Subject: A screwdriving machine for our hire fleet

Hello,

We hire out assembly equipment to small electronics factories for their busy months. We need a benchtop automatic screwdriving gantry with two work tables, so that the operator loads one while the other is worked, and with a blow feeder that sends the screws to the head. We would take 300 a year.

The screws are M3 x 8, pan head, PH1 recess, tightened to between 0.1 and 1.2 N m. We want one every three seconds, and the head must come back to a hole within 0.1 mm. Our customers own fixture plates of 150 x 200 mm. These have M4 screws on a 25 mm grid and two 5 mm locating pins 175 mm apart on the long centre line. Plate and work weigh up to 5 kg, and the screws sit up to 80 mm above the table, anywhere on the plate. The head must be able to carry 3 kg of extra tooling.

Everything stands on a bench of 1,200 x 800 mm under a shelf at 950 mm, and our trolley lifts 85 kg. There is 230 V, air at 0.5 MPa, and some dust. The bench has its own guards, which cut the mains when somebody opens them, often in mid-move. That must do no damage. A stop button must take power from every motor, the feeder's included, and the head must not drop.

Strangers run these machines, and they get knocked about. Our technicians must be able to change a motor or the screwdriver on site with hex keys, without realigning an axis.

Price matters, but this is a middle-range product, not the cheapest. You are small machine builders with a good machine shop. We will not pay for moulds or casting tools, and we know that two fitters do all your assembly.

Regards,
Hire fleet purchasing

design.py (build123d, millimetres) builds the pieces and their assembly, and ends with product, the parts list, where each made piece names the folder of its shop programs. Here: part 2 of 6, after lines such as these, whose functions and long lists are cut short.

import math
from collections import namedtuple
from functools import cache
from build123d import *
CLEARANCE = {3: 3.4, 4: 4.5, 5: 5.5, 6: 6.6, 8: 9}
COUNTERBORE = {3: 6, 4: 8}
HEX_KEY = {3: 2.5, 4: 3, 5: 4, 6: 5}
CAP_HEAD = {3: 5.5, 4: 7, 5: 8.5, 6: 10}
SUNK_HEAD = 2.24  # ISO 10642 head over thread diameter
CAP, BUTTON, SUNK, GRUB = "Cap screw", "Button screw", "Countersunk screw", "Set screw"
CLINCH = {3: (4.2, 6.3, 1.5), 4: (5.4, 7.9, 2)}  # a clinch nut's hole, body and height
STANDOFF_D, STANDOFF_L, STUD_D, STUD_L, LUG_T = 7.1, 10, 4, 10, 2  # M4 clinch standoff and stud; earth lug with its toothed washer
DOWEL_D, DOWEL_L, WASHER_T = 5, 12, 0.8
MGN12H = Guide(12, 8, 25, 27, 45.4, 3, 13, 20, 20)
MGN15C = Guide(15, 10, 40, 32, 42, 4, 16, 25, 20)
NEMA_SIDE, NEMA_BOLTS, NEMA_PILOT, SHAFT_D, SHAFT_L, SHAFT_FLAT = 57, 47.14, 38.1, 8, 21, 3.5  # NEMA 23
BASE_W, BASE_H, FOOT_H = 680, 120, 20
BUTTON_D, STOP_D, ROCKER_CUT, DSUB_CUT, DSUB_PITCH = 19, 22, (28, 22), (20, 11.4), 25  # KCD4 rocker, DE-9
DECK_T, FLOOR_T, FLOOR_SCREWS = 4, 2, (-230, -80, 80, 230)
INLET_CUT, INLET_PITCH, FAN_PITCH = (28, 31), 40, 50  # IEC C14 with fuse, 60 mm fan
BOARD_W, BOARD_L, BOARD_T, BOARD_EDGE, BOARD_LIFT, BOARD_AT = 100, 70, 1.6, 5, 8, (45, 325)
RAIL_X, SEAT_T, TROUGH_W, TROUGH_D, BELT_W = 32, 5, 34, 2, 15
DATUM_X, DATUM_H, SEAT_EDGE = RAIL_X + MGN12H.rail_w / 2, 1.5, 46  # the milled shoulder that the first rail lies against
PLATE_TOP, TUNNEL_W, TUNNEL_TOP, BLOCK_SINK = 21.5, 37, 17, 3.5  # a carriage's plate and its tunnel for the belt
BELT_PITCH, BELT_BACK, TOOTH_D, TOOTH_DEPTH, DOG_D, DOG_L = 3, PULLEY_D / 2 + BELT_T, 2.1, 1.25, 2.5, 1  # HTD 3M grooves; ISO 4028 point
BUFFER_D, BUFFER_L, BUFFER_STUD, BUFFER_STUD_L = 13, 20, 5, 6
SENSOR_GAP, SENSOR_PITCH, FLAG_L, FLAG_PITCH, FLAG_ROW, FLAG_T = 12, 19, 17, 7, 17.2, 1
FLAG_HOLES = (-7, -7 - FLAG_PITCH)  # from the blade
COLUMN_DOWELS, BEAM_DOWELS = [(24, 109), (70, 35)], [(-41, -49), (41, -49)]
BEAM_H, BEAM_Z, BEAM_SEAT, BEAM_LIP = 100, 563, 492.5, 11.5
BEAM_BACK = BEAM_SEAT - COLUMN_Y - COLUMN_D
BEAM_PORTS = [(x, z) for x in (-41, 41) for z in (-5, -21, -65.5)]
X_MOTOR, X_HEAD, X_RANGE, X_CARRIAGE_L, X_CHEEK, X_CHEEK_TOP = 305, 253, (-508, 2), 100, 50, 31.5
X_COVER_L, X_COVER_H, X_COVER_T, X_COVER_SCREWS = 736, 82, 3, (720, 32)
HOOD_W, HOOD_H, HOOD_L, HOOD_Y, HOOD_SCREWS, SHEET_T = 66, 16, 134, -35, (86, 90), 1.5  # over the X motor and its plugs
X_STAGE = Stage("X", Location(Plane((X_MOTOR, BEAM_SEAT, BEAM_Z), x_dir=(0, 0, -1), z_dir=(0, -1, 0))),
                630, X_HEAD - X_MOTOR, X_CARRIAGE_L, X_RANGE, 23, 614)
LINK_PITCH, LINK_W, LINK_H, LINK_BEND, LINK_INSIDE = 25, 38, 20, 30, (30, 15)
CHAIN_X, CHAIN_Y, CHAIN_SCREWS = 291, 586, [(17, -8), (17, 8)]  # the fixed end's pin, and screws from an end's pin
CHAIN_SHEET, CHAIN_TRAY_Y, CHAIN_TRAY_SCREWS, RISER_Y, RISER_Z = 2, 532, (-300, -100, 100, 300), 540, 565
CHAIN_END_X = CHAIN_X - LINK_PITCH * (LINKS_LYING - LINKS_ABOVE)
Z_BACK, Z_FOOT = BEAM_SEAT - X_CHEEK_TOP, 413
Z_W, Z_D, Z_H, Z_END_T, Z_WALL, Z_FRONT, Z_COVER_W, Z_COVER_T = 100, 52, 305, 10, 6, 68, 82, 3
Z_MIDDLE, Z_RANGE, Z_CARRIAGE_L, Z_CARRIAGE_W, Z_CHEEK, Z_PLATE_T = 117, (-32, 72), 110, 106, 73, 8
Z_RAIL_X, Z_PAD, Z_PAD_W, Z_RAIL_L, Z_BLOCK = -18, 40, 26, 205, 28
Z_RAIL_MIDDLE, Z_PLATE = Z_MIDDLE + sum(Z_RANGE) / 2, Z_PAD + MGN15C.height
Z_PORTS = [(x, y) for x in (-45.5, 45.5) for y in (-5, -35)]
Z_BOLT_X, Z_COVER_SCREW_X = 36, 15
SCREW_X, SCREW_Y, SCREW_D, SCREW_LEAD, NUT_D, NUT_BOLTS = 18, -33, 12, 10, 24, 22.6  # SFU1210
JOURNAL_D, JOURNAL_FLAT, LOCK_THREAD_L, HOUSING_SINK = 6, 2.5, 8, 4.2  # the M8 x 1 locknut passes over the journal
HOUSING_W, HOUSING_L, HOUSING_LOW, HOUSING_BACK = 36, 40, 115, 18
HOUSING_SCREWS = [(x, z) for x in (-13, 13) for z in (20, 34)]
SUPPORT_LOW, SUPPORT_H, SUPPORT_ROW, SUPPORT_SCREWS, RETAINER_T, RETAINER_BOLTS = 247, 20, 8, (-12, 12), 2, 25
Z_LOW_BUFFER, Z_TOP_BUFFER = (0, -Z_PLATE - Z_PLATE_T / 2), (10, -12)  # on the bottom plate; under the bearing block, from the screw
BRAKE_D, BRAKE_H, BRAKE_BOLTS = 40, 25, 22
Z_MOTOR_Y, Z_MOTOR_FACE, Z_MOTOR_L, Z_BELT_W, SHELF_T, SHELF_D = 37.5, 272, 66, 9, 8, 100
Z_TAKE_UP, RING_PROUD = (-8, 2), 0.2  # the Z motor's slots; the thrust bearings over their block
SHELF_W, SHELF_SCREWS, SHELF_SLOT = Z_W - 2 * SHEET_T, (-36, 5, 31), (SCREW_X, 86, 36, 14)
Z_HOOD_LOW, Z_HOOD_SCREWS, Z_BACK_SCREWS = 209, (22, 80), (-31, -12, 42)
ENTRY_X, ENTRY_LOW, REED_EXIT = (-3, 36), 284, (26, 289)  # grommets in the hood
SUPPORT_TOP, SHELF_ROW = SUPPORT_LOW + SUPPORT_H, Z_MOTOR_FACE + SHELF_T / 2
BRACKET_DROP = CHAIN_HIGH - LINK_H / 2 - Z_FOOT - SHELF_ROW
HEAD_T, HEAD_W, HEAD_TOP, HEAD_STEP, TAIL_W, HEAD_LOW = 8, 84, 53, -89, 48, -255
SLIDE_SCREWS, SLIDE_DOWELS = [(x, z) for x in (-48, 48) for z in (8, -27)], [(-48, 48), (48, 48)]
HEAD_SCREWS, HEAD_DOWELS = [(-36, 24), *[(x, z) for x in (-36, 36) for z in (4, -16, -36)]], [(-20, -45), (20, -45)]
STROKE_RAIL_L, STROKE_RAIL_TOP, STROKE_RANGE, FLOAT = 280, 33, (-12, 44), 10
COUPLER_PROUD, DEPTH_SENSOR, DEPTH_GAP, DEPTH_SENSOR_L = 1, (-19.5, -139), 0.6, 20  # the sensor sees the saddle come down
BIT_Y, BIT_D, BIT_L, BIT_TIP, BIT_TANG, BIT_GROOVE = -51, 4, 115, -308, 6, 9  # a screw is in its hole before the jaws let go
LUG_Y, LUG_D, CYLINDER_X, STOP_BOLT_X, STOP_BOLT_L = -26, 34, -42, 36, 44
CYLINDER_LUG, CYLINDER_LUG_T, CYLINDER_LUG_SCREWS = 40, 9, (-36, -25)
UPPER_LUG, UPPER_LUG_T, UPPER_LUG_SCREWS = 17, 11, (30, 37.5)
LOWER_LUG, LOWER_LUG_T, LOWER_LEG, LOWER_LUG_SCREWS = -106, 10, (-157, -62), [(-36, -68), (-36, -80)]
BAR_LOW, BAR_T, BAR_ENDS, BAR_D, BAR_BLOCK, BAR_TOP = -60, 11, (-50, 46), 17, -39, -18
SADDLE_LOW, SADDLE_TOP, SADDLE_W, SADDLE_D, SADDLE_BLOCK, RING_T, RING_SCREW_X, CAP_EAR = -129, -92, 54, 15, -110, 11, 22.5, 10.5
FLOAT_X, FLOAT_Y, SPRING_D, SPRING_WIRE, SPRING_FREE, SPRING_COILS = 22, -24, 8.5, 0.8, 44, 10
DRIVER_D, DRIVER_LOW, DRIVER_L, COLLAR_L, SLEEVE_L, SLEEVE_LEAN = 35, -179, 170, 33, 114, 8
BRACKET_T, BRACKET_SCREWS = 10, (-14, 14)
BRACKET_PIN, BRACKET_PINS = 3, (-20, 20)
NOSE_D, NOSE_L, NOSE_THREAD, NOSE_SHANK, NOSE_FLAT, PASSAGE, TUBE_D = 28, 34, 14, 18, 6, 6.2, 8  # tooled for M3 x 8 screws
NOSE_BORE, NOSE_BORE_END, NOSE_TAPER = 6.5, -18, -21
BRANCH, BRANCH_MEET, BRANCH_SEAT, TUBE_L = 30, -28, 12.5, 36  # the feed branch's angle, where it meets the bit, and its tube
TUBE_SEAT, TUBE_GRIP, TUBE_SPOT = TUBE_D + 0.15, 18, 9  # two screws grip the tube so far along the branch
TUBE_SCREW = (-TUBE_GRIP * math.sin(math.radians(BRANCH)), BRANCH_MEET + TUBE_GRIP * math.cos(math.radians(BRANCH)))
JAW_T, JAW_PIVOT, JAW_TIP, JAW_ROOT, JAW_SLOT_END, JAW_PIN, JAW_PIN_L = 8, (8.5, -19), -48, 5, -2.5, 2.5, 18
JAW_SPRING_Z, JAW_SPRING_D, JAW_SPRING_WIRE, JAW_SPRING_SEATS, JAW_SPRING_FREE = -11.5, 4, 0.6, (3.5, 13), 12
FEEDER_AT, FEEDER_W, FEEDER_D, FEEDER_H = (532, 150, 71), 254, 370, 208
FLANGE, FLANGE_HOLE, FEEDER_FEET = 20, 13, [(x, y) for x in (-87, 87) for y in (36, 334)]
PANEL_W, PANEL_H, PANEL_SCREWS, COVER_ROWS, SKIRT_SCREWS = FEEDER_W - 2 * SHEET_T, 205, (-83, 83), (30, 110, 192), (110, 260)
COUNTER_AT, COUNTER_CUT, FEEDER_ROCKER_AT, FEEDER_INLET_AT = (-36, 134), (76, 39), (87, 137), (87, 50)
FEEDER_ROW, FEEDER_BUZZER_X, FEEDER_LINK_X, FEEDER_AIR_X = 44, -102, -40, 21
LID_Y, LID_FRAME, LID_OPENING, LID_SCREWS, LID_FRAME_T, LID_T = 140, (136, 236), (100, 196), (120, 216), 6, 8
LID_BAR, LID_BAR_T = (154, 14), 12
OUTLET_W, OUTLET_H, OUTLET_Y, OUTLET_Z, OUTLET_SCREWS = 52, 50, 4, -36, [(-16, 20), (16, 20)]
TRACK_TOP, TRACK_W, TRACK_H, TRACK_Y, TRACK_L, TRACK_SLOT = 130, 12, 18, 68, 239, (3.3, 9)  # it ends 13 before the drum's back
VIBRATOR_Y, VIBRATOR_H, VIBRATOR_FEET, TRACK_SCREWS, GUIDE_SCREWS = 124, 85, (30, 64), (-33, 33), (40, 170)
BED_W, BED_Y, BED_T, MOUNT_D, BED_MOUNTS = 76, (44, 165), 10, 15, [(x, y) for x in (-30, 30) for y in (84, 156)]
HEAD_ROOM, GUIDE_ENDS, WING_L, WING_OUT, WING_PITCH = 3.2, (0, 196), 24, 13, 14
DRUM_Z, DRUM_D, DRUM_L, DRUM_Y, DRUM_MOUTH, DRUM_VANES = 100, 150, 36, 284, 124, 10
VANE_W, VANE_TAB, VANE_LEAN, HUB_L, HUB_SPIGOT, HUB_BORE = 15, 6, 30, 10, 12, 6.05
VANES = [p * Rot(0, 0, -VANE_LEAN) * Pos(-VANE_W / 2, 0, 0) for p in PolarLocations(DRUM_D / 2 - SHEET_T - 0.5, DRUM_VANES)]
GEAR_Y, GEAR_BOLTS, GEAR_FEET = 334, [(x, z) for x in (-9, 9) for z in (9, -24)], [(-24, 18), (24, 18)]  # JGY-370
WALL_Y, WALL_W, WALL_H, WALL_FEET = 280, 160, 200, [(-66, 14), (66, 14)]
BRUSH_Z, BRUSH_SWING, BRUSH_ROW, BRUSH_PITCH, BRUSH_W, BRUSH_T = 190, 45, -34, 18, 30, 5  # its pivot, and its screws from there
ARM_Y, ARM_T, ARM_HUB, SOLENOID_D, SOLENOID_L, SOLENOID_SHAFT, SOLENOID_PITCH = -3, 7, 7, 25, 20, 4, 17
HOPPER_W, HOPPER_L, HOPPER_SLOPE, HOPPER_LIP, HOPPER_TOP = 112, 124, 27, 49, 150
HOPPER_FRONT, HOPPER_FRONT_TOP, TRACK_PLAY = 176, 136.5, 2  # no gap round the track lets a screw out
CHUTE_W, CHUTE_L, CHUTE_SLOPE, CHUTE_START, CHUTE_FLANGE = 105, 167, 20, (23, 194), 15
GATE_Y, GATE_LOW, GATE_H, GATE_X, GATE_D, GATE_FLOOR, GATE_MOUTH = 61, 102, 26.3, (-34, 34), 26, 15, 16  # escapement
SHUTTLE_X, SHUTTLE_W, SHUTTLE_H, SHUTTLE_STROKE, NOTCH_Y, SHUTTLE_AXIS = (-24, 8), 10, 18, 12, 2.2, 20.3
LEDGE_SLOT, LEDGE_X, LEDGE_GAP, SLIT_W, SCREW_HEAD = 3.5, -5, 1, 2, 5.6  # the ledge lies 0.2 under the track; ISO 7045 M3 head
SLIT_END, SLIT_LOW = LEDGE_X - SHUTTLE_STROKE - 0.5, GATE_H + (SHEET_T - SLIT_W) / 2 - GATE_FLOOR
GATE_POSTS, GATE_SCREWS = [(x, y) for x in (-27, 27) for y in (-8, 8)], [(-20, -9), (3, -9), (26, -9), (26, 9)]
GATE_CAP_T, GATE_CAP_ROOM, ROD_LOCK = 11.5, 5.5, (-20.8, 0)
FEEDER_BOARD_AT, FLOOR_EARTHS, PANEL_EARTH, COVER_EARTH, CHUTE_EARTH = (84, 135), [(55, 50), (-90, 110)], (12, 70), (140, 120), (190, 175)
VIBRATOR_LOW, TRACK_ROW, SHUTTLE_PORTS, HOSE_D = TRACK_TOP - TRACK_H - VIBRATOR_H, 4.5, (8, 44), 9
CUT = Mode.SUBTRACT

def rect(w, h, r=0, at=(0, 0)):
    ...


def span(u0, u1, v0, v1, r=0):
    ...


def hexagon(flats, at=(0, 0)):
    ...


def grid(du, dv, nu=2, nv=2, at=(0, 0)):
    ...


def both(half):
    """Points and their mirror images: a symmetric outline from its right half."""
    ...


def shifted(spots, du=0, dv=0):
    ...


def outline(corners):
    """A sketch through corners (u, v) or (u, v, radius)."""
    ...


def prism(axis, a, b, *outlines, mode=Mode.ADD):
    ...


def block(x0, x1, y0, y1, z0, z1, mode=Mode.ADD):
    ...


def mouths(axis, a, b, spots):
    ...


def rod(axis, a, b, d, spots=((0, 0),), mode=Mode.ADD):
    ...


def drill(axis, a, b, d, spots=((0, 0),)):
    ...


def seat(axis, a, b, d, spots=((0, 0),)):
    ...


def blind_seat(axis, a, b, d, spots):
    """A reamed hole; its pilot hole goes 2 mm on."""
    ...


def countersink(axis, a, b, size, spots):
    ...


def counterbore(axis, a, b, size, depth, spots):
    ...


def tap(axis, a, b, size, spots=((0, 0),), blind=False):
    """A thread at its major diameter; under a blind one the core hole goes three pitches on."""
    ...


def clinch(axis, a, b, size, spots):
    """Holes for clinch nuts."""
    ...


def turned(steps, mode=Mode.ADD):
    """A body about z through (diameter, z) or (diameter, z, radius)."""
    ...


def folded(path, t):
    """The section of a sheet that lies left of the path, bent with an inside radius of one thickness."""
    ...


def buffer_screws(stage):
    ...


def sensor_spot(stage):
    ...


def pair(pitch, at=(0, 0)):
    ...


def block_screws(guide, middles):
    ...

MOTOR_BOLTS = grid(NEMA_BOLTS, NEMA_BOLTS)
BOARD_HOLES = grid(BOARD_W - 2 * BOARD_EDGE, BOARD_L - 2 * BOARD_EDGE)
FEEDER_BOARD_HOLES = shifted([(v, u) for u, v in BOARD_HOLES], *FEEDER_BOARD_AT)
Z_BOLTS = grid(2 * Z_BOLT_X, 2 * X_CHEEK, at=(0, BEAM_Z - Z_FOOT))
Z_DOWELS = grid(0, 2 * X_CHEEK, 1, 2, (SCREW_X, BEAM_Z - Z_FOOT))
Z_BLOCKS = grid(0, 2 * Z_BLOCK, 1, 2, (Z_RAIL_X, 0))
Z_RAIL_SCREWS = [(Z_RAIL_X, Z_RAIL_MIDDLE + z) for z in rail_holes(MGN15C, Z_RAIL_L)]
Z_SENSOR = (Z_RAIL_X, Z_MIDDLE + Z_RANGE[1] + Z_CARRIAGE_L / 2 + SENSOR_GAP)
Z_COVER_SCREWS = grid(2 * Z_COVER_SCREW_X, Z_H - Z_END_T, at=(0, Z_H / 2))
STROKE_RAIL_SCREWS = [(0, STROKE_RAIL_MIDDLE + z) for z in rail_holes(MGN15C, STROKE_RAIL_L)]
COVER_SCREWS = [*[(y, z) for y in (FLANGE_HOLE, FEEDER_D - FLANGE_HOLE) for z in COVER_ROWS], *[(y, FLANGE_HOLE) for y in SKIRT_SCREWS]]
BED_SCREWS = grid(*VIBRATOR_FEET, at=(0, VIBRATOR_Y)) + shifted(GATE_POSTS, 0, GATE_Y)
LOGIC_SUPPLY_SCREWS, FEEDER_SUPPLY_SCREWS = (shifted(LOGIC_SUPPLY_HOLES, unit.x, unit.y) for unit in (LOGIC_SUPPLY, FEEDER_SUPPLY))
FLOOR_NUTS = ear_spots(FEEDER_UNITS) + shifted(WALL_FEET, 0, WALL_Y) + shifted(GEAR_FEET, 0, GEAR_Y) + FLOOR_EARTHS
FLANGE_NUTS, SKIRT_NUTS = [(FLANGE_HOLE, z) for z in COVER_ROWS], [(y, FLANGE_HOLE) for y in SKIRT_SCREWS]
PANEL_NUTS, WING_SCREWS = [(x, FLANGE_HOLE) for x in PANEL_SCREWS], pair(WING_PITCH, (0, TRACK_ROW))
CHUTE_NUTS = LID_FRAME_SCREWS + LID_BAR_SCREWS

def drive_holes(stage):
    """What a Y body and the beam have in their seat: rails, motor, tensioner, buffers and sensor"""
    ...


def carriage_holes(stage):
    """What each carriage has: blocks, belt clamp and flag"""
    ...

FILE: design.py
def make_beam():
    """A closed box behind the rail seat, with bosses for three screws and a dowel above and below."""
    left, right, half = -BASE_W / 2 - X_MOTOR, BASE_W / 2 - X_MOTOR, BEAM_H / 2
    with BuildPart() as beam:
        prism("y", left, right, both([(half, BEAM_BACK, 1), (half, BEAM_LIP, 1), (half - 3, BEAM_LIP, 1), (half - 3, 0), (TROUGH_W / 2, 0),
                                      (TROUGH_W / 2, -TROUGH_D)]))
        prism("y", left, right, both([(36, BEAM_BACK + 4, 1), (36, -60.5, 2), (46, -60.5, 1), (46, -54, 1), (36, -54, 2), (36, -44, 2), (46, -44, 1),
                                      (46, -26, 1), (36, -26, 2), (36, -16, 2), (46, -16, 1), (46, -10, 1), (36, -10, 2), (36, -SEAT_T, 0.5)]), mode=CUT)
        block(DATUM_X, half - 3, left, right, 0, DATUM_H)
        drive_holes(X_STAGE)
        tap("z", 0, -10, 3, pair(SENSOR_PITCH, sensor_spot(X_STAGE))[:1] + buffer_screws(X_STAGE)[:2])  # these pass through a boss
        tap("y", left, left + 12, 5, BEAM_PORTS, blind=True)
        tap("y", right, right - 12, 5, BEAM_PORTS, blind=True)
        blind_seat("y", left, left + 9, DOWEL_D, BEAM_DOWELS)
        blind_seat("y", right, right - 9, DOWEL_D, BEAM_DOWELS)
        prism("z", BEAM_BACK, BEAM_BACK + 4, rect(NEMA_SIDE + 4, HOOD_L - 3, 6, (0, HOOD_Y)), mode=CUT)  # for the motor, and for a hand at its plugs
        tap("z", BEAM_BACK, BEAM_BACK + 8, 3, grid(*HOOD_SCREWS, at=(0, HOOD_Y)), blind=True)
        tap("x", -half, 4 - half, 4, [(x - X_MOTOR, BEAM_SEAT - CHAIN_TRAY_Y) for x in CHAIN_TRAY_SCREWS])
    return beam.part


def make_beam_cover():
    with BuildPart() as cover:
        prism("y", -X_COVER_T, 0, rect(X_COVER_L, X_COVER_H, 1))
        drill("y", -X_COVER_T, 0, CLEARANCE[3], grid(*X_COVER_SCREWS))
    return cover.part


def make_x_motor_hood():
    half = HOOD_W / 2
    with BuildPart() as hood:
        prism("y", -HOOD_L / 2, HOOD_L / 2, folded([(1 - BEAM_H / 2, 0), (-half, 0), (-half, HOOD_H), (half, HOOD_H), (half, 0), (BEAM_H / 2 - 1, 0)], SHEET_T))
        drill("z", 0, SHEET_T, CLEARANCE[3], grid(*HOOD_SCREWS))
        prism("z", HOOD_H, HOOD_H + SHEET_T, *[rect(40, 4, 1.5, at) for at in grid(0, 9, 1, 5, (0, -HOOD_Y))], mode=CUT)
    return hood.part


def make_chain_tray():
    """Lies on the beam and carries the chain behind it"""
    t, lip = CHAIN_SHEET, CHAIN_Y - CHAIN_TRAY_Y + LINK_W / 2 + 5
    with BuildPart() as tray:
        prism("x", -BASE_W / 2, BASE_W / 2 - 10, folded([(-10, 0), (lip, 0), (lip, 14)], t))
        drill("z", 0, t, CLEARANCE[4], [(x, 0) for x in CHAIN_TRAY_SCREWS])
        clinch("z", 0, t, 4, shifted(CHAIN_SCREWS, CHAIN_X, CHAIN_Y - CHAIN_TRAY_Y))
    return tray.part


def make_chain_bracket():
    """Carries the chain's moving end; z = 0 lies under that, and y = 0 on the Z hood"""
    t, middle = CHAIN_SHEET, CHAIN_Y - Z_BACK - SHELF_D - SHEET_T
    with BuildPart() as bracket:
        prism("x", -37, -6, folded([(middle + LINK_W / 2, 0), (0, 0), (0, -BRACKET_DROP - 6)], t))
        drill("y", 0, t, CLEARANCE[3], [(x, -BRACKET_DROP) for x in Z_BACK_SCREWS[:2]])
        clinch("z", 0, -t, 4, shifted(CHAIN_SCREWS, CHAIN_END_X - X_HEAD, middle))
    return bracket.part


def make_x_carriage():
    """Extrusion whose cheeks reach round the beam's cover."""
    with BuildPart() as carriage:
        prism("y", -X_CARRIAGE_L / 2, X_CARRIAGE_L / 2,
              both([(TUNNEL_W / 2, TUNNEL_TOP), (TUNNEL_W / 2, MGN12H.height), (X_CHEEK + 4.5, MGN12H.height, 1), (X_CHEEK + 4.5, X_CHEEK_TOP),
                    (X_CHEEK - 4.5, X_CHEEK_TOP), (X_CHEEK - 4.5, PLATE_TOP)]))
        carriage_holes(X_STAGE)
        tap("z", X_CHEEK_TOP, X_CHEEK_TOP - 12, 5, grid(2 * X_CHEEK, 2 * Z_BOLT_X), blind=True)
        seat("z", X_CHEEK_TOP, X_CHEEK_TOP - 7, DOWEL_D - 0.01, pair(2 * X_CHEEK, (0, SCREW_X)))  # a press fit for ISO 2338 m6 pins
    return carriage.part


# ================================================================ Z module
def make_z_body():
    """A channel with a hollow pad for the rail; the pad is the way for the brake's and the sensor's leads."""
    low, top, half = Z_END_T, Z_H - Z_END_T, Z_W / 2
    pad_left, pad_right = Z_RAIL_X - Z_PAD_W / 2, Z_RAIL_X + Z_PAD_W / 2
    with BuildPart() as body:
        prism("z", low, top, both([(41, -Z_WALL), (41, -10, 1), (46, -10, 1), (46, -30, 1), (41, -30, 1), (41, -40, 1), (46, -40, 1), (46, -Z_D, 1),
                                   (half, -Z_D, 1), (half, -24), (half - 0.8, -23), (half - 0.8, -21), (half, -20), (half, 0, 1)]))
        prism("z", low, top, span(pad_left, pad_right, -Z_PAD, -Z_WALL))
        block(pad_left, Z_RAIL_X - MGN15C.rail_w / 2, -Z_PAD - DATUM_H, -Z_PAD, low, Z_RAIL_MIDDLE + Z_RAIL_L / 2)  # the rail's shoulder
        prism("z", low, top, span(pad_left + 6.5, pad_right - 6.5, 7 - Z_PAD, -Z_WALL, 1), mode=CUT)
        tap("y", -Z_PAD, 7 - Z_PAD, 3, Z_RAIL_SCREWS)
        tap("y", -Z_PAD, 6 - Z_PAD, 3, pair(SENSOR_PITCH, Z_SENSOR), blind=True)
        drill("y", -Z_PAD, 7 - Z_PAD, CLEARANCE[5], [Z_SENSOR])
        drill("y", 0, -Z_WALL, CLEARANCE[5], Z_BOLTS)
        seat("y", 0, -Z_WALL, DOWEL_D + 0.02, Z_DOWELS)
        countersink("y", 0, -Z_WALL, 5, [(SCREW_X + x, SUPPORT_LOW + SUPPORT_ROW) for x in SUPPORT_SCREWS])
        drill("y", 0, -Z_WALL, CLEARANCE[4], [(x, Z_MOTOR_FACE + SHELF_T / 2) for x in SHELF_SCREWS])
        tap("z", low, low + 8, 3, Z_PORTS, blind=True)
        tap("z", top, top - 8, 3, Z_PORTS, blind=True)
        notch = 2 * (top - Z_MOTOR_FACE - SHELF_T)
        prism("y", 0, -Z_WALL, rect(28, notch, 3.5, (SCREW_X, top)), rect(11, notch, 3.5, (Z_RAIL_X, top)), mode=CUT)  # belt and leads
        prism("y", -Z_PAD, 16 - Z_PAD, rect(24, 18, 4.2, (pad_right, low)), mode=CUT)  # brake lead
    return body.part


def z_end_plate(top):
    outer, inner = (Z_END_T, 0) if top else (0, Z_END_T)
    with BuildPart() as plate:
        prism("z", 0, Z_END_T, both([(Z_COVER_W / 2 - 2, -Z_FRONT), (Z_COVER_W / 2 - 2, -Z_D, 5.5), (Z_W / 2, -Z_D, 1), (Z_W / 2, 0, 1)]))
        counterbore("z", outer, inner, 3, 4, Z_PORTS)
        tap("y", -Z_FRONT, 7 - Z_FRONT, 3, pair(2 * Z_COVER_SCREW_X, (0, Z_END_T / 2)), blind=True)
        if not top:  # buffer, 688 bearing and brake
            tap("z", inner, outer, BUFFER_STUD, [Z_LOW_BUFFER])
            seat("z", inner, inner - 6, 16, [(SCREW_X, SCREW_Y)])
            drill("z", inner, outer, 13, [(SCREW_X, SCREW_Y)])
            counterbore("z", outer, inner, 3, 4, grid(BRAKE_BOLTS, BRAKE_BOLTS, at=(SCREW_X, SCREW_Y)))
    return plate.part


def make_z_top_plate():
    return z_end_plate(True)


def make_z_bottom_plate():
    return z_end_plate(False)


def make_z_cover():
    half = Z_COVER_W / 2
    with BuildPart() as cover:
        prism("z", 0, Z_H, both([(half, -Z_COVER_T, 1.5), (half, 3, 0.5), (half - 1.8, 3, 0.5), (half - 1.8, 0)]))
        countersink("y", -Z_COVER_T, 0, 3, Z_COVER_SCREWS)
    return cover.part


def make_z_carriage():
    """Extrusion whose cheeks reach round the cover; y = 0 lies on the blocks."""
    half, cheek, end = Z_CARRIAGE_W / 2, Z_PLATE - Z_CHEEK, Z_CARRIAGE_L / 2
    with BuildPart() as carriage:
        prism("z", -end, end, both([(half - 10, -Z_PLATE_T, 0.5), (half - 10, cheek), (half, cheek), (half, 0, 1)]))
        counterbore("y", -Z_PLATE_T, 0, 3, 3, block_screws(MGN15C, Z_BLOCKS))
        counterbore("y", -Z_PLATE_T, 0, 4, HOUSING_SINK, shifted(HOUSING_SCREWS, SCREW_X, HOUSING_LOW - Z_MIDDLE))  # the nut finds its own line
        tap("y", cheek, cheek + 10, 4, SLIDE_SCREWS, blind=True)
        seat("y", cheek, cheek + 7, DOWEL_D, SLIDE_DOWELS)
        tap("z", end, end - 6, 3, [(Z_RAIL_X + x, -Z_PLATE_T / 2) for x in FLAG_HOLES], blind=True)
    return carriage.part


def make_nut_housing():
    front = -Z_PLATE - SCREW_Y
    with BuildPart() as housing:
        prism("z", 0, HOUSING_L, span(-HOUSING_W / 2, HOUSING_W / 2, front, HOUSING_BACK, 1))
        seat("z", 0, HOUSING_L, NUT_D + 0.05)  # SFU1210 nut
        tap("z", 0, 10, 4, grid(NUT_BOLTS, NUT_BOLTS), blind=True)
        tap("y", front, front + 9.5, 4, HOUSING_SCREWS, blind=True)
    return housing.part


def make_bearing_block():
    """Holds two 708 angular-contact bearings; their rings stand proud, so that the retainer leaves them no end play."""
    top = SUPPORT_H - RING_PROUD
    with BuildPart() as support:
        prism("z", 0, top, span(-HOUSING_W / 2, HOUSING_W / 2, -HOUSING_W / 2, -Z_WALL - SCREW_Y, 1))
        seat("z", top, SUPPORT_H - 14, 22)
        drill("z", top, 0, 18)
        tap("z", 0, BUFFER_STUD_L + 1.5, BUFFER_STUD, [Z_TOP_BUFFER], blind=True)
        tap("z", top, top - 5, 3, grid(RETAINER_BOLTS, RETAINER_BOLTS), blind=True)
        tap("y", -Z_WALL - SCREW_Y, -Z_WALL - SCREW_Y - 7.5, 5, [(x, SUPPORT_ROW) for x in SUPPORT_SCREWS], blind=True)
    return support.part


def make_bearing_retainer():
    with BuildPart() as retainer:
        prism("z", 0, RETAINER_T, rect(HOUSING_W - 1, HOUSING_W - 1, 2))
        drill("z", 0, RETAINER_T, 18)
        drill("z", 0, RETAINER_T, CLEARANCE[3], grid(RETAINER_BOLTS, RETAINER_BOLTS))
    return retainer.part


def make_z_motor_plate():
    """Carries hood, chain bracket and Z motor; the motor slides forward to take the belt, and back to tighten it."""
    motor, slide = (SCREW_X, Z_MOTOR_Y + sum(Z_TAKE_UP) / 2), Z_TAKE_UP[1] - Z_TAKE_UP[0]
    with BuildPart() as shelf:
        prism("z", 0, SHELF_T, span(-SHELF_W / 2, SHELF_W / 2, 0, SHELF_D, 1))
        prism("z", 0, SHELF_T, rect(NEMA_PILOT + 0.2, NEMA_PILOT + 0.2 + slide, 18, motor), mode=CUT)  # NEMA 23 pilot
        prism("z", 0, SHELF_T, *[rect(CLEARANCE[4], CLEARANCE[4] + slide, 2.2, at) for at in shifted(MOTOR_BOLTS, *motor)], mode=CUT)
        prism("z", 0, SHELF_T, rect(*SHELF_SLOT[2:], 5.5, SHELF_SLOT[:2]), mode=CUT)
        tap("y", 0, 8, 4, [(x, SHELF_T / 2) for x in SHELF_SCREWS], blind=True)
        tap("y", SHELF_D, SHELF_D - 8, 3, [(x, SHELF_T / 2) for x in Z_BACK_SCREWS], blind=True)
        for side in (-1, 1):
            tap("x", side * SHELF_W / 2, side * (SHELF_W / 2 - 6), 3, [(y, SHELF_T / 2) for y in Z_HOOD_SCREWS], blind=True)
    return shelf.part


def make_z_hood():
    """Top and right side."""
    half, top, row = Z_W / 2, Z_H - Z_HOOD_LOW, SHELF_ROW - Z_HOOD_LOW
    with BuildPart() as hood:
        prism("y", 0.5, SHELF_D + SHEET_T, folded([(half, 0), (half, top), (-half, top)], SHEET_T))
        drill("x", half, half - SHEET_T, CLEARANCE[3], [(y, row) for y in Z_HOOD_SCREWS])
        drill("x", half, half - SHEET_T, CLEARANCE[5], [(9, 30)])
    return hood.part


def make_z_hood_back():
    """Back and left side, with the seats of two grommets"""
    half, top, row = Z_W / 2, Z_H - Z_HOOD_LOW - SHEET_T - 0.3, SHELF_ROW - Z_HOOD_LOW
    with BuildPart() as back:
        prism("z", 0, top, folded([(SHELF_W / 2 - 1, SHELF_D + SHEET_T), (-half, SHELF_D + SHEET_T), (-half, 0.5)], SHEET_T))
        drill("y", SHELF_D, SHELF_D + SHEET_T, CLEARANCE[3], [(x, row) for x in Z_BACK_SCREWS])
        drill("x", -half, SHEET_T - half, CLEARANCE[3], [(y, row) for y in Z_HOOD_SCREWS])
        drill("x", -half, SHEET_T - half, 10, [(REED_EXIT[0], REED_EXIT[1] - Z_HOOD_LOW)])
        prism("y", SHELF_D, SHELF_D + SHEET_T, span(*ENTRY_X, ENTRY_LOW - Z_HOOD_LOW, top + 5, 3), mode=CUT)
    return back.part


# ================================================================ head
def make_slide_plate():
    with BuildPart() as plate:
        prism("y", 0, HEAD_T, rect(Z_CARRIAGE_W, Z_CARRIAGE_L, 1))
        drill("y", 0, HEAD_T, CLEARANCE[4], SLIDE_SCREWS)
        seat("y", HEAD_T, 0, DOWEL_D + 0.02, SLIDE_DOWELS)
        seat("y", 0, HEAD_T, DOWEL_D, HEAD_DOWELS)
        tap("y", 0, HEAD_T, 4, HEAD_SCREWS)
    return plate.part


def make_head_plate():
    with BuildPart() as plate:
        prism("y", 0, HEAD_T, both([(TAIL_W / 2, HEAD_LOW), (TAIL_W / 2, HEAD_STEP, 5.5), (HEAD_W / 2, HEAD_STEP, 2), (HEAD_W / 2, HEAD_TOP, 2)]))
        counterbore("y", 0, HEAD_T, 4, 4, [*HEAD_SCREWS, (36, -78)])
        seat("y", HEAD_T, 0, DOWEL_D + 0.02, HEAD_DOWELS)
        tap("y", 0, HEAD_T, 5, [DEPTH_SENSOR])  # M5 x 0.5
        tap("y", HEAD_T, 0, 5, grid(34, 25, at=(0, HEAD_LOW + 37.5)))  # for tooling, behind the plate
        tap("y", 0, HEAD_T, 3, STROKE_RAIL_SCREWS)
        tap("y", 0, HEAD_T, 4, LOWER_LUG_SCREWS)
        countersink("y", HEAD_T, 0, 4, [(x, CYLINDER_LUG + CYLINDER_LUG_T / 2) for x in CYLINDER_LUG_SCREWS])
        countersink("y", HEAD_T, 0, 3, [(x, UPPER_LUG + UPPER_LUG_T / 2) for x in UPPER_LUG_SCREWS])
        tap("z", HEAD_LOW, HEAD_LOW + 12, 4, [(x, HEAD_T / 2) for x in BRACKET_SCREWS], blind=True)
        blind_seat("z", HEAD_LOW, HEAD_LOW + 8, BRACKET_PIN, [(x, HEAD_T / 2) for x in BRACKET_PINS])
    return plate.part


def make_cylinder_lug():
    with BuildPart() as lug:
        prism("z", 0, CYLINDER_LUG_T, [(-13, 0), (-13, LUG_Y - 14, 2), (14, LUG_Y - 14, 2), (22, -16, 2), (22, 0)])
        seat("z", CYLINDER_LUG_T, 0, 16.25, [(0, LUG_Y)])  # ISO 6432 nose, M16 x 1.5
        tap("y", 0, -10, 4, [(x - CYLINDER_X, CYLINDER_LUG_T / 2) for x in CYLINDER_LUG_SCREWS], blind=True)
    return lug.part


def make_upper_stop_lug():
    with BuildPart() as lug:
        prism("z", 0, UPPER_LUG_T, span(-10, 10, -LUG_D, 0, 1))
        tap("z", UPPER_LUG_T, 0, 8, [(0, LUG_Y)])
        tap("y", 0, -9, 3, [(x - STOP_BOLT_X, UPPER_LUG_T / 2) for x in UPPER_LUG_SCREWS], blind=True)
    return lug.part


def make_lower_stop_lug():
    low, top = (z - LOWER_LUG for z in LOWER_LEG)
    with BuildPart() as lug:
        prism("x", -12, 11, [(0, low), (0, top), (-6, top), (-6, LOWER_LUG_T, 5.5), (-LUG_D, LOWER_LUG_T), (-LUG_D, 0), (-6, 0, 5.5), (-6, low)])
        tap("z", LOWER_LUG_T, 0, 8, [(0, LUG_Y)])
        drill("y", 0, -6, CLEARANCE[4], [*shifted(LOWER_LUG_SCREWS, -CYLINDER_X, -LOWER_LUG), (-6, low + 14)])
    return lug.part


def make_push_bar():
    """The cylinder's yoke, on the upper block; y = 0 lies on the block."""
    left, right = BAR_ENDS
    half, off = MGN15C.block_w / 2, MGN15C.height
    with BuildPart() as bar:
        prism("z", 0, BAR_T, [(left, 0), (left, -BAR_D), (-half, -BAR_D), (-half, -HEAD_T), (half, -HEAD_T), (half, -BAR_D), (right, -BAR_D), (right, 0)])
        prism("y", -HEAD_T, 0, both([(half + 6, 0), (half + 6, BAR_T), (half, BAR_T, 3.2), (half, BAR_TOP - BAR_LOW)]))
        counterbore("y", -HEAD_T, 0, 3, 3, block_screws(MGN15C, [(0, BAR_BLOCK - BAR_LOW)]))
        tap("z", 0, BAR_T, 6, [(CYLINDER_X, LUG_Y + off)])
        seat("z", 0, BAR_T, 5, pair(2 * FLOAT_X, (0, FLOAT_Y + off)))
    return bar.part


def make_driver_saddle():
    """The rear half of the driver's clamp, on the lower block; y = 0 lies on the block."""
    off, high = MGN15C.height, SADDLE_TOP - SADDLE_LOW
    axis = BIT_Y + off
    with BuildPart() as saddle:
        block(-SADDLE_W / 2, SADDLE_W / 2, -SADDLE_D, 0, 0, high)
        block(-SADDLE_W / 2, SADDLE_W / 2, axis + 0.5, 0, 0, RING_T)
        drill("z", 0, RING_T, DRIVER_D, [(0, axis)])
        counterbore("y", axis, 0, 3, -axis - 9, block_screws(MGN15C, [(0, SADDLE_BLOCK - SADDLE_LOW)]))
        tap("y", axis + 0.5, axis + 12, 4, pair(2 * RING_SCREW_X, (0, RING_T / 2)), blind=True)
        tap("z", high, high - 10, 4, pair(2 * FLOAT_X, (0, FLOAT_Y + off)), blind=True)
    return saddle.part


def make_driver_cap():
    """The front half of the clamp; the gap of 1 mm lets its screws squeeze the barrel."""
    with BuildPart() as cap:
        prism("z", 0, RING_T, both([(18, -22, 2), (18, -CAP_EAR), (SADDLE_W / 2, -CAP_EAR), (SADDLE_W / 2, -0.5)]))
        drill("z", 0, RING_T, DRIVER_D)
        drill("y", -0.5, -CAP_EAR, CLEARANCE[4], pair(2 * RING_SCREW_X, (0, RING_T / 2)))
    return cap.part


def make_float_rod():
    """Its collar guides the spring and ends the float; z = 0 lies on the saddle."""
    collar, top = BAR_LOW - SADDLE_TOP - FLOAT, BAR_LOW + BAR_T - SADDLE_TOP
    with BuildPart() as pin:
        turned([(0, -8), (3, -8), (4, -7.5), (4, -1.3), (3, -1.3), (3, 0), (6.4, 0), (6.4, collar), (4.9, collar), (4.9, top), (3, top), (3, top + 1.3),
                (4, top + 1.3), (4, top + 6.5), (3, top + 7), (0, top + 7)])
    return pin.part


def coil(d, wire, length):
    with BuildPart() as spring:
        rod("z", 0, length, d)
        drill("z", 0, length, d - 2 * wire)
    return spring.part


def make_float_spring():
    return coil(SPRING_D, SPRING_WIRE, BAR_LOW - SADDLE_TOP)


def make_jaw_spring():
    return coil(JAW_SPRING_D, JAW_SPRING_WIRE, JAW_SPRING_SEATS[1] - JAW_SPRING_SEATS[0])


def make_nose_bracket():
    back = HEAD_T - BIT_Y
    with BuildPart() as bracket:
        prism("z", 0, BRACKET_T, both([(12, -10, 5), (12, back - 20, 5.5), (TAIL_W / 2, back - 20, 2), (TAIL_W / 2, back)]))
        seat("z", 0, BRACKET_T, NOSE_THREAD + 0.05)
        tap("x", -12, -NOSE_THREAD / 2 + 1, 4, [(0, BRACKET_T / 2)])
        drill("z", 0, BRACKET_T, CLEARANCE[4], [(x, back - HEAD_T / 2) for x in BRACKET_SCREWS])
        seat("z", BRACKET_T, 0, BRACKET_PIN + 0.02, [(x, back - HEAD_T / 2) for x in BRACKET_PINS])
    return bracket.part


BRANCH_PLANE = Plane((0, 0, BRANCH_MEET), x_dir=(1, 0, 0), z_dir=(0, -math.sin(math.radians(BRANCH)), math.cos(math.radians(BRANCH))))

def make_nose():
    """Guides the bit, takes the feed branch and carries the jaws; z = 0 is its shoulder."""
    with BuildPart() as nose:
        turned([(0, -NOSE_L), (17, -NOSE_L), (NOSE_D, NOSE_TAPER), (NOSE_D, -8), (19, -5.5), (19, 0), (NOSE_THREAD, 0), (NOSE_THREAD, NOSE_SHANK - 1),
                (NOSE_THREAD - 2, NOSE_SHANK), (0, NOSE_SHANK)])
        block(-NOSE_THREAD, -NOSE_FLAT, -NOSE_THREAD, NOSE_THREAD, 1.5, BRACKET_T - 1.5, CUT)  # for the set screw
        drill("z", -NOSE_L, NOSE_SHANK, BIT_D + 0.2)
        turned([(0, -NOSE_L), (NOSE_BORE, -NOSE_L), (NOSE_BORE, NOSE_BORE_END), (0, NOSE_BORE_END + 0.3 * NOSE_BORE)], CUT)
        with Locations(BRANCH_PLANE):
            Cylinder(PASSAGE / 2 + 0.1, BRANCH_SEAT, align=(Align.CENTER, Align.CENTER, Align.MIN), mode=CUT)
        with Locations(BRANCH_PLANE.offset(BRANCH_SEAT)):
            Cylinder(TUBE_SEAT / 2, TUBE_L, align=(Align.CENTER, Align.CENTER, Align.MIN), mode=CUT)
        for side in (-1, 1):
            prism("x", side * JAW_ROOT, side * NOSE_D, span(-JAW_T / 2 - 0.15, JAW_T / 2 + 0.15, -NOSE_L - 5, JAW_SLOT_END, 2.6), mode=CUT)
            drill("x", side * JAW_ROOT, side * JAW_SPRING_SEATS[0], JAW_SPRING_D + 0.4, [(0, JAW_SPRING_Z)])
            drill("x", side * TUBE_SPOT, side * NOSE_D, COUNTERBORE[3], [TUBE_SCREW])
        tap("x", -TUBE_SPOT, TUBE_SPOT, 3, [TUBE_SCREW])
        drill("y", -NOSE_D, NOSE_D, JAW_PIN, both([JAW_PIVOT]))
        drill("y", JAW_PIN_L / 2, NOSE_D, JAW_PIN + 1, both([JAW_PIVOT]))  # spot faces
    return nose.part


JAW_AXIS, JAW_TOP, JAW_LOW = -JAW_PIVOT[0], -NOSE_L - JAW_PIVOT[1] - 1.5, JAW_TIP - JAW_PIVOT[1]  # from the pivot
JAW_ENTRY, JAW_MOUTH, JAW_THROAT, JAW_FUNNEL, JAW_CONE = 7, 6.1, 3.2, 7, 60  # an M3 screw hangs by its head in the cone
JAW_TAPER = 2 * math.tan(math.radians(JAW_CONE / 2))


def make_jaw():
    """Turns about y; its heel lies on the nose when it is shut, and the screw's head or the bit wedges it open."""
    inner, heel, seat_z = JAW_AXIS + 0.05, JAW_AXIS + JAW_ROOT, JAW_SPRING_Z - JAW_PIVOT[1]
    with BuildPart() as jaw:
        prism("y", -JAW_T / 2, JAW_T / 2, [(inner, JAW_LOW), (JAW_AXIS + 2.8, JAW_LOW), (4.5, -15, 20), (7.5, -3, 15), (7, 10.5, 1.5), (2.5, 10.5),
                                           (2.5, 3.5, 1.6), (-2.8, 2, 1.5), (-2.8, -9), (heel, -12), (heel, JAW_TOP, 1.6), (inner, JAW_TOP)])
        drill("z", JAW_TOP, JAW_TOP - JAW_FUNNEL, JAW_MOUTH, [(JAW_AXIS, 0)])
        for z, d in ((JAW_TOP, JAW_ENTRY), (JAW_TOP - JAW_FUNNEL, JAW_MOUTH)):
            with mouths("z", z, JAW_LOW, [(JAW_AXIS, 0)]):
                Cone(d / 2, 0, d / JAW_TAPER, align=(Align.CENTER, Align.CENTER, Align.MIN), mode=CUT)
        drill("z", JAW_TOP, JAW_LOW, JAW_THROAT, [(JAW_AXIS, 0)])
        drill("y", -JAW_T / 2, JAW_T / 2, JAW_PIN + 0.15)
        drill("x", 2.5, JAW_AXIS + JAW_SPRING_SEATS[1], JAW_SPRING_D + 0.4, [(0, seat_z)])
    return jaw.part


def make_feed_tube():
    """Pressed 0.04 tight into the escapement, and gripped by two screws in the nose; a barb on its free end holds the hose."""
    d = TUBE_D + 0.04
    with BuildPart() as tube:
        turned([(PASSAGE, 0), (d - 0.6, 0), (d, 0.8), (d, TUBE_L - 9), (7.1, TUBE_L - 9), (7.1, TUBE_L - 6), (7.6, TUBE_L - 6), (7, TUBE_L),
                (PASSAGE + 0.3, TUBE_L), (PASSAGE, TUBE_L - 0.15)])
    return tube.part


# ================================================================ feeder
def make_feeder_floor():
    """A tray with four flanges, to which panels and cover are screwed."""
    half, front, rear, t = PANEL_W / 2, SHEET_T, FEEDER_D - SHEET_T, FLOOR_T
    with BuildPart() as floor:
        prism("y", FLANGE + 2, FEEDER_D - FLANGE - 2, folded([(-half, FLANGE), (-half, 0), (half, 0), (half, FLANGE)], t))
        prism("x", 10 - half, half - 10, folded([(front, FLANGE), (front, 0), (rear, 0), (rear, FLANGE)], t))
        drill("z", 0, t, CLEARANCE[8], FEEDER_FEET)
        drill("z", 0, t, CLEARANCE[4], BED_MOUNTS)
        drill("z", 0, t, CLEARANCE[3], FEEDER_SUPPLY_SCREWS)
        drill("z", 0, t, 4.2, FEEDER_BOARD_HOLES)  # M3 clinch standoffs
        drill("z", 0, t, 16, [(0, GATE_Y + NOTCH_Y)])  # screw hose
        clinch("z", 0, t, 4, FLOOR_NUTS + OUTLET_SCREWS)
        clinch("x", -half, half, 3, SKIRT_NUTS)
        clinch("y", front, rear, 4, [*PANEL_NUTS, (0, FLANGE_HOLE)])
    return floor.part


def feeder_panel(front):
    half, t = PANEL_W / 2, SHEET_T
    with BuildPart() as panel:
        prism("z", 0, PANEL_H, folded([(-half, FLANGE), (-half, 0), (half, 0), (half, FLANGE)], t))
        clinch("x", -half, half, 3, FLANGE_NUTS)
        drill("x", 0, -half if front else half, STUD_D, [PANEL_EARTH])
        drill("y", 0, t, CLEARANCE[4], [*PANEL_NUTS, (0, FLANGE_HOLE)])
        if front:
            prism("y", 0, t, rect(*COUNTER_CUT, 1, COUNTER_AT), rect(*ROCKER_CUT[::-1], 1, FEEDER_ROCKER_AT), rect(*INLET_CUT, 1, FEEDER_INLET_AT), mode=CUT)
            clinch("y", 0, t, 3, pair(INLET_PITCH, FEEDER_INLET_AT))
            for x, d in ((FEEDER_BUZZER_X, BUTTON_D), (FEEDER_LINK_X, 16), (FEEDER_AIR_X, 14)):
                drill("y", 0, t, d + 0.2, [(x, FEEDER_ROW)])
        else:
            prism("y", 0, t, *[rect(4, 40, 1.5, at) for at in grid(12, 100, 12, 2, (0, 110))], mode=CUT)  # vents
    return panel.part


def make_feeder_front():
    return feeder_panel(True)


def make_feeder_back():
    return feeder_panel(False)


def make_feeder_cover():
    half = FEEDER_W / 2
    with BuildPart() as cover:
        prism("y", 0, FEEDER_D, folded([(half, 0), (half, FEEDER_H), (-half, FEEDER_H), (-half, 0)], SHEET_T))
        drill("x", -half, half, CLEARANCE[3], COVER_SCREWS)
        prism("z", FEEDER_H, FEEDER_H - SHEET_T, rect(*LID_OPENING, 5, (0, LID_Y)), mode=CUT)
        drill("z", FEEDER_H, FEEDER_H - SHEET_T, CLEARANCE[3], CHUTE_NUTS)
        drill("x", 0, -half, STUD_D, [COVER_EARTH])
    return cover.part


def make_filling_chute():
    """Hangs under the lid: it leads the screws over the hopper's front, and its sides reach down into the hopper"""
    half, top, leg, rear = CHUTE_W / 2, FEEDER_H - SHEET_T, 2 * SHEET_T + 1, WALL_Y - 2
    slope = Pos(0, *CHUTE_START) * Rot(-CHUTE_SLOPE, 0, 0)
    high, low = ((slope * Pos(0, y, leg)).position for y in (0, CHUTE_L))
    trough = slope * (Plane.XZ * outline(folded([(-half, leg), (-half, 0), (half, 0), (half, leg)], SHEET_T)).face())
    with BuildPart() as chute:
        prism("y", high.Y, rear, folded([(half, top - leg), (half, top - SHEET_T), (half + CHUTE_FLANGE, top - SHEET_T)], SHEET_T))
        prism("x", half - SHEET_T, half, [(high.Y, high.Z), (low.Y, low.Z), (rear, low.Z), (rear, top - leg), (high.Y, top - leg)])
        mirror(about=Plane.YZ)
        extrude(trough, CHUTE_L, dir=(low - high).normalized())
        clinch("z", top, top - SHEET_T, 3, CHUTE_NUTS)
        drill("x", 0, -half, STUD_D, [CHUTE_EARTH])
    return chute.part


def make_lid_frame():
    with BuildPart() as frame:
        prism("z", 0, LID_FRAME_T, rect(*LID_FRAME, 3))
        prism("z", 0, LID_FRAME_T, rect(*LID_OPENING, 5), rect(24, 24, 6, (0, -LID_FRAME[1] / 2)), mode=CUT)  # and a notch for the finger
        drill("z", 0, LID_FRAME_T, CLEARANCE[3], grid(*LID_SCREWS))
    return frame.part


def make_lid():
    """Drops over the heads of the frame's screws."""
    with BuildPart() as lid:
        prism("z", 0, LID_T, rect(LID_FRAME[0] - 2, LID_FRAME[1] - 2, 3))
        drill("z", 0, LID_T, 6.2, grid(*LID_SCREWS))
    return lid.part


def make_lid_bar():
    """The lid is laid against it."""
    with BuildPart() as bar:
        prism("z", 0, LID_BAR_T, rect(*LID_BAR, 1))
        drill("z", 0, LID_BAR_T, CLEARANCE[3], pair(LID_SCREWS[0]))
    return bar.part


def make_outlet_bracket():
    with BuildPart() as bracket:
        prism("x", -OUTLET_W / 2, OUTLET_W / 2, folded([(28, 0), (OUTLET_Y, 0), (OUTLET_Y, -OUTLET_H)], SHEET_T))
        fillet(bracket.edges().filter_by(Axis.Y).group_by(Axis.Z)[0], 4)
        drill("z", 0, -SHEET_T, CLEARANCE[4], OUTLET_SCREWS)
        drill("y", OUTLET_Y, OUTLET_Y + SHEET_T, 16.2, [(0, OUTLET_Z)])
    return bracket.part


def make_gearmotor_bracket():
    with BuildPart() as bracket:
        prism("x", -31, 31, folded([(0, DRUM_Z + 16), (0, 0), (26, 0)], FLOOR_T))
        drill("z", 0, FLOOR_T, CLEARANCE[4], GEAR_FEET)
        drill("y", 0, FLOOR_T, CLEARANCE[3], shifted(GEAR_BOLTS, 0, DRUM_Z - FLOOR_T))
        drill("y", 0, FLOOR_T, 9, [(0, DRUM_Z - FLOOR_T)])
    return bracket.part


def make_drum_band():
    """The drum is welded from band, rim, back, vanes and hub; the vanes lean forward, to carry the screws up over the track."""
    with BuildPart() as band:
        rod("z", 0, DRUM_L, DRUM_D)
        drill("z", 0, DRUM_L, DRUM_D - 2 * SHEET_T)
    return band.part


def make_drum_rim():
    with BuildPart() as rim:
        rod("z", -SHEET_T, 0, DRUM_D)
        drill("z", -SHEET_T, 0, DRUM_MOUTH)
    return rim.part


def make_drum_back():
    with BuildPart() as back:
        rod("z", 0, SHEET_T, DRUM_D)
        drill("z", 0, SHEET_T, HUB_SPIGOT + 0.2)
        with Locations(*VANES):
            Box(VANE_TAB + 0.2, SHEET_T + 0.2, 2 * SHEET_T, mode=CUT)
    return back.part


def make_drum_vane():
    with BuildPart() as vane:
        prism("y", -SHEET_T / 2, SHEET_T / 2, both([(VANE_W / 2, 0), (VANE_W / 2, DRUM_L), (VANE_TAB / 2, DRUM_L), (VANE_TAB / 2, DRUM_L + SHEET_T)]))
    return vane.part


def make_drum_hub():
    with BuildPart() as hub:
        turned([(HUB_BORE, -SHEET_T), (HUB_SPIGOT - 0.8, -SHEET_T), (HUB_SPIGOT, 0.4 - SHEET_T), (HUB_SPIGOT, 0), (18, 0), (18, HUB_L - 0.5), (17, HUB_L),
                (HUB_BORE, HUB_L)])
        tap("x", 9, 2, 4, [(0, HUB_L / 2)])
    return hub.part


def make_hopper_wall():
    """Shuts the drum's mouth but for the hopper's gate and the track's window."""
    lip = HOPPER_LIP - FLOOR_T
    with BuildPart() as wall:
        prism("x", -WALL_W / 2, WALL_W / 2, folded([(0, WALL_H), (0, 0), (FLANGE + 2, 0)], SHEET_T))
        prism("y", 0, SHEET_T, both([(30, lip, 2), (44, lip + 14, 2), (44, lip + 36, 2)]), rect(44, 38, 2, (0, TRACK_TOP - FLOOR_T - 3)), mode=CUT)
        drill("z", 0, SHEET_T, CLEARANCE[4], WALL_FEET)
        drill("y", 0, SHEET_T, CLEARANCE[3], pair(SOLENOID_PITCH, (0, BRUSH_Z - FLOOR_T)))
        drill("y", 0, SHEET_T, CLEARANCE[5], [(0, BRUSH_Z - FLOOR_T)])
    return wall.part


def make_hopper():
    """A trough, drawn with its floor level; it is welded to the wall at its slope."""
    lean, half, bend = math.radians(HOPPER_SLOPE), HOPPER_W / 2, 2 * SHEET_T + 1
    high = HOPPER_TOP - HOPPER_LIP - 3
    rim = [(y - rise * math.sin(lean), bend + rise * math.cos(lean)) for y, rise in ((0, high), (-HOPPER_L, high - HOPPER_L * math.sin(lean)))]
    with BuildPart() as hopper:
        prism("y", -2 * HOPPER_L, 0, folded([(-half, high + bend), (-half, 0), (half, 0), (half, high + bend)], SHEET_T))
        prism("x", -half, half, [(-HOPPER_L, bend), (-HOPPER_L, 0), (0, 0), (0, bend), *rim], mode=Mode.INTERSECT)
    return hopper.part


def make_hopper_front():
    """Welded into the trough, it reaches up to the chute and shuts the screws off from the electrics"""
    lean, half = math.radians(HOPPER_SLOPE), HOPPER_W / 2 - SHEET_T
    floor = HOPPER_LIP + 3 + (WALL_Y - HOPPER_FRONT) * math.tan(lean) - (SHEET_T + 1) / math.cos(lean)
    side = TRACK_W / 2 + TRACK_PLAY
    with BuildPart() as front:
        prism("y", 0, SHEET_T, both([(half, floor, 2), (half, HOPPER_FRONT_TOP)]))
        prism("y", 0, SHEET_T, span(-side, side + FLAG_T, TRACK_TOP - TRACK_H - TRACK_PLAY, HOPPER_TOP, 1), mode=CUT)
    return front.part


def make_brush_arm():
    """Swings the brush across the track, which sweeps off what doesn't hang in the slot"""
    front, half = ARM_Y - ARM_T, BRUSH_W / 2
    with BuildPart() as arm:
        prism("y", front, ARM_Y, both([(half, BRUSH_ROW - 5, 2), (half, BRUSH_ROW + 5, 2), (5, BRUSH_ROW + 5, 5.5), (5, ARM_HUB, 2)]))
        seat("y", ARM_Y, front, SOLENOID_SHAFT + 0.02)
        tap("y", front, ARM_Y, 3, pair(BRUSH_PITCH, (0, BRUSH_ROW)))
        tap("z", ARM_HUB, 0, 3, [(0, ARM_Y - ARM_T / 2)])
    return arm.part


def make_track_bed():
    """Carries vibrator and escapement together, on four rubber mounts"""
    with BuildPart() as bed:
        prism("z", 0, BED_T, span(-BED_W / 2, BED_W / 2, *BED_Y, 4))
        drill("z", 0, BED_T, CLEARANCE[4], BED_SCREWS)
        tap("z", 0, BED_T, 4, BED_MOUNTS)
        drill("z", 0, BED_T, 20, [(0, GATE_Y + NOTCH_Y)])  # screw hose
    return bed.part


def make_track():
    """The screws hang by their heads in its slot; z = 0 is its underside."""
    with BuildPart() as track:
        block(-TRACK_W / 2, TRACK_W / 2, 0, TRACK_L, 0, TRACK_H)
        block(-TRACK_SLOT[0] / 2, TRACK_SLOT[0] / 2, 0, TRACK_L, TRACK_H - TRACK_SLOT[1], TRACK_H, CUT)
        tap("x", TRACK_W / 2, -TRACK_W / 2, 4, [(y, TRACK_ROW) for y in (*GUIDE_SCREWS, *[VIBRATOR_Y - TRACK_Y + y for y in TRACK_SCREWS])])
        tap("x", TRACK_W / 2, -TRACK_W / 2, 3, shifted(WING_SCREWS, TRACK_L - WING_L / 2))
    return track.part


def make_catch_wing():
    """Two of them lead what falls from the vanes onto the track"""
    side = TRACK_W / 2
    with BuildPart() as wing:
        prism("y", -WING_L / 2, WING_L / 2, folded([(side + WING_OUT, TRACK_H + 1 + WING_OUT), (side, TRACK_H + 1), (side, 0.5)], FLAG_T))
        drill("x", side, side + FLAG_T, CLEARANCE[3], WING_SCREWS)
    return wing.part


def make_head_guide():
    """Lies over the heads from brush to escapement, so that they can't ride up on each other."""
    with BuildPart() as guide:
        prism("y", *GUIDE_ENDS, folded([(-5, TRACK_H + HEAD_ROOM), (TRACK_W / 2, TRACK_H + HEAD_ROOM), (TRACK_W / 2, 0.5)], FLAG_T))
        drill("x", TRACK_W / 2, TRACK_W / 2 + FLAG_T, CLEARANCE[4], [(y, TRACK_ROW) for y in GUIDE_SCREWS])
    return guide.part


def shuttle_channel(play=0):
    return span(SHUTTLE_X[0] - play, SHUTTLE_X[1] + SHUTTLE_STROKE + play, -SHUTTLE_W / 2 - play, SHUTTLE_W / 2 + play, 3.2)


def make_escapement_body():
    """The shuttle's channel ends its stroke both ways."""
    drop = [(SHUTTLE_STROKE, NOTCH_Y)]
    with BuildPart() as body:
        prism("z", 0, GATE_H, span(*GATE_X, -GATE_D / 2, GATE_D / 2, 1))
        prism("z", GATE_FLOOR, GATE_H, shuttle_channel(), mode=CUT)
        prism("y", SHUTTLE_W / 2, GATE_D / 2, span(-TRACK_W / 2 - 1, GATE_MOUTH / 2, TRACK_TOP - TRACK_H - GATE_LOW - 2, GATE_H + 5, 3.2), mode=CUT)
        drill("z", 0, GATE_H, PASSAGE, drop)
        seat("z", 0, TUBE_D, TUBE_D, drop)
        tap("z", 0, 8, 4, GATE_POSTS, blind=True)
        tap("z", GATE_H, GATE_H - 8, 3, GATE_SCREWS, blind=True)
        drill("x", GATE_X[0], SHUTTLE_X[0] + 3, 8, [(0, SHUTTLE_AXIS)])  # M8 x 1, the cylinder's nose
    return body.part


def make_escapement_ledge():
    """Carries the screw's head on from the track, round a corner and along a slot to the keyhole, where it falls."""
    half, lip, slot, mouth = GATE_D / 2, TRACK_Y - GATE_Y - LEDGE_GAP, LEDGE_SLOT / 2, GATE_MOUTH / 2
    flank = -SHUTTLE_W / 2 - 0.5
    with BuildPart() as ledge:
        prism("z", 0, SHEET_T, [(GATE_X[0], flank), (GATE_X[0], -half, 1), (GATE_X[1], -half, 1), (GATE_X[1], half, 1), (mouth, half), (mouth, lip),
                                (slot + 0.3, lip), (slot, lip - 1), (slot, NOTCH_Y + slot), (SHUTTLE_STROKE, NOTCH_Y + slot),
                                (SHUTTLE_STROKE, NOTCH_Y - slot), (-slot, NOTCH_Y - slot, 1.5), (-slot, lip - 1), (-slot - 0.3, lip),
                                (LEDGE_X, lip), (LEDGE_X, flank)])
        drill("z", 0, SHEET_T, PASSAGE + 0.4, [(SHUTTLE_STROKE, NOTCH_Y)])
        drill("z", 0, SHEET_T, 3.2, GATE_SCREWS)
    return ledge.part


def make_escapement_cap():
    with BuildPart() as cap:
        prism("z", 0, GATE_CAP_T, span(*GATE_X, -GATE_D / 2, GATE_D / 2, 1))
        prism("z", 0, GATE_CAP_ROOM, shuttle_channel(0.4), mode=CUT)
        block(-GATE_MOUTH / 2, GATE_MOUTH / 2, 0, GATE_D / 2, 0, GATE_CAP_ROOM, CUT)
        drill("z", 0, GATE_CAP_T, CLEARANCE[3], GATE_SCREWS)
        tap("z", GATE_CAP_T, GATE_CAP_ROOM, 5, [(0, NOTCH_Y), (SHUTTLE_STROKE, NOTCH_Y)])  # M5 x 0.5 for the sensor, M5 for the blow port
    return cap.part


def make_shuttle():
    """It straddles the ledge. Its notch is one head deep and keeps the screw upright; the bevel eases the next head back."""
    half, side, back = SHUTTLE_W / 2 - 0.05, PASSAGE / 2, NOTCH_Y - SCREW_HEAD / 2
    with BuildPart() as shuttle:
        prism("z", 0, SHUTTLE_H, span(*SHUTTLE_X, -half, half, 3.4))
        prism("z", 0, SHUTTLE_H, [(-side, back, 3), (side, back, 3), (side, half), (-side - 3, half), (-side, half - 0.8)], mode=CUT)
        block(SLIT_END, SHUTTLE_X[1], -half, half, SLIT_LOW, SLIT_LOW + SLIT_W, CUT)
        tap("x", SHUTTLE_X[0], SHUTTLE_X[0] + 10, 4, [(0, SHUTTLE_AXIS - GATE_FLOOR)], blind=True)
        tap("z", SHUTTLE_H, 0, 3, [ROD_LOCK])
    return shuttle.part


def board():
    with BuildPart() as bare:
        prism("z", 0, BOARD_T, rect(BOARD_W, BOARD_L))
        drill("z", 0, BOARD_T, 3.2, BOARD_HOLES)
    return bare.part


def make_interface_board():
    return board()


def make_feeder_board():
    return board()


# ================================================================ bought: fasteners and bearings
@cache
def make_screw(kind, size, length):
    with BuildPart() as screw:
        rod("z", 0, -length, size)
        top, key = 0, HEX_KEY[size] * 0.8
        if kind == CAP:
            top, key = size, HEX_KEY[size]
            rod("z", 0, top, CAP_HEAD[size])
        elif kind == BUTTON:
            top = 0.55 * size
            turned([(0, 0), (1.9 * size, 0), (1.75 * size, 0.4 * top), (size, top), (0, top)])
        elif kind == SUNK:
            turned([(0, 0), (SUNK_HEAD * size, 0), (0, -SUNK_HEAD * size / 2)])
        prism("z", top, top - size / 2, hexagon(key), mode=CUT)
    return screw.part


def make_dog_screw():
    """z = 0 is the shoulder round its point."""
    with BuildPart() as screw:
        turned([(0, -DOG_L), (DOG_D, -DOG_L), (DOG_D, 0), (4, 0), (4, 6 - DOG_L), (0, 6 - DOG_L)])
        prism("z", 6 - DOG_L, 3, hexagon(2), mode=CUT)
    return screw.part


def make_nut(size, flats, high):
    with BuildPart() as nut:
        prism("z", 0, high, hexagon(flats))
        drill("z", 0, high, size)
    return nut.part


@cache
def make_clinch_nut(size):
    shank, d, high = CLINCH[size]
    with BuildPart() as nut:
        turned([(size, -0.9), (shank, -0.9), (shank, 0), (d, 0), (d, high), (size, high)])
    return nut.part


def make_ring(bore, d, length):
    """A bearing's ring, a spacer, a lug or a standoff; without a bore, a dowel or a stud."""
    with BuildPart() as ring:
        rod("z", 0, length, d)
        if bore:
            drill("z", 0, length, bore)
    return ring.part


def make_post(length):
    with BuildPart() as post:
        prism("z", 0, length, hexagon(8))
        rod("z", length, length + 6, 4)
        drill("z", 0, 10, 4)
    return post.part
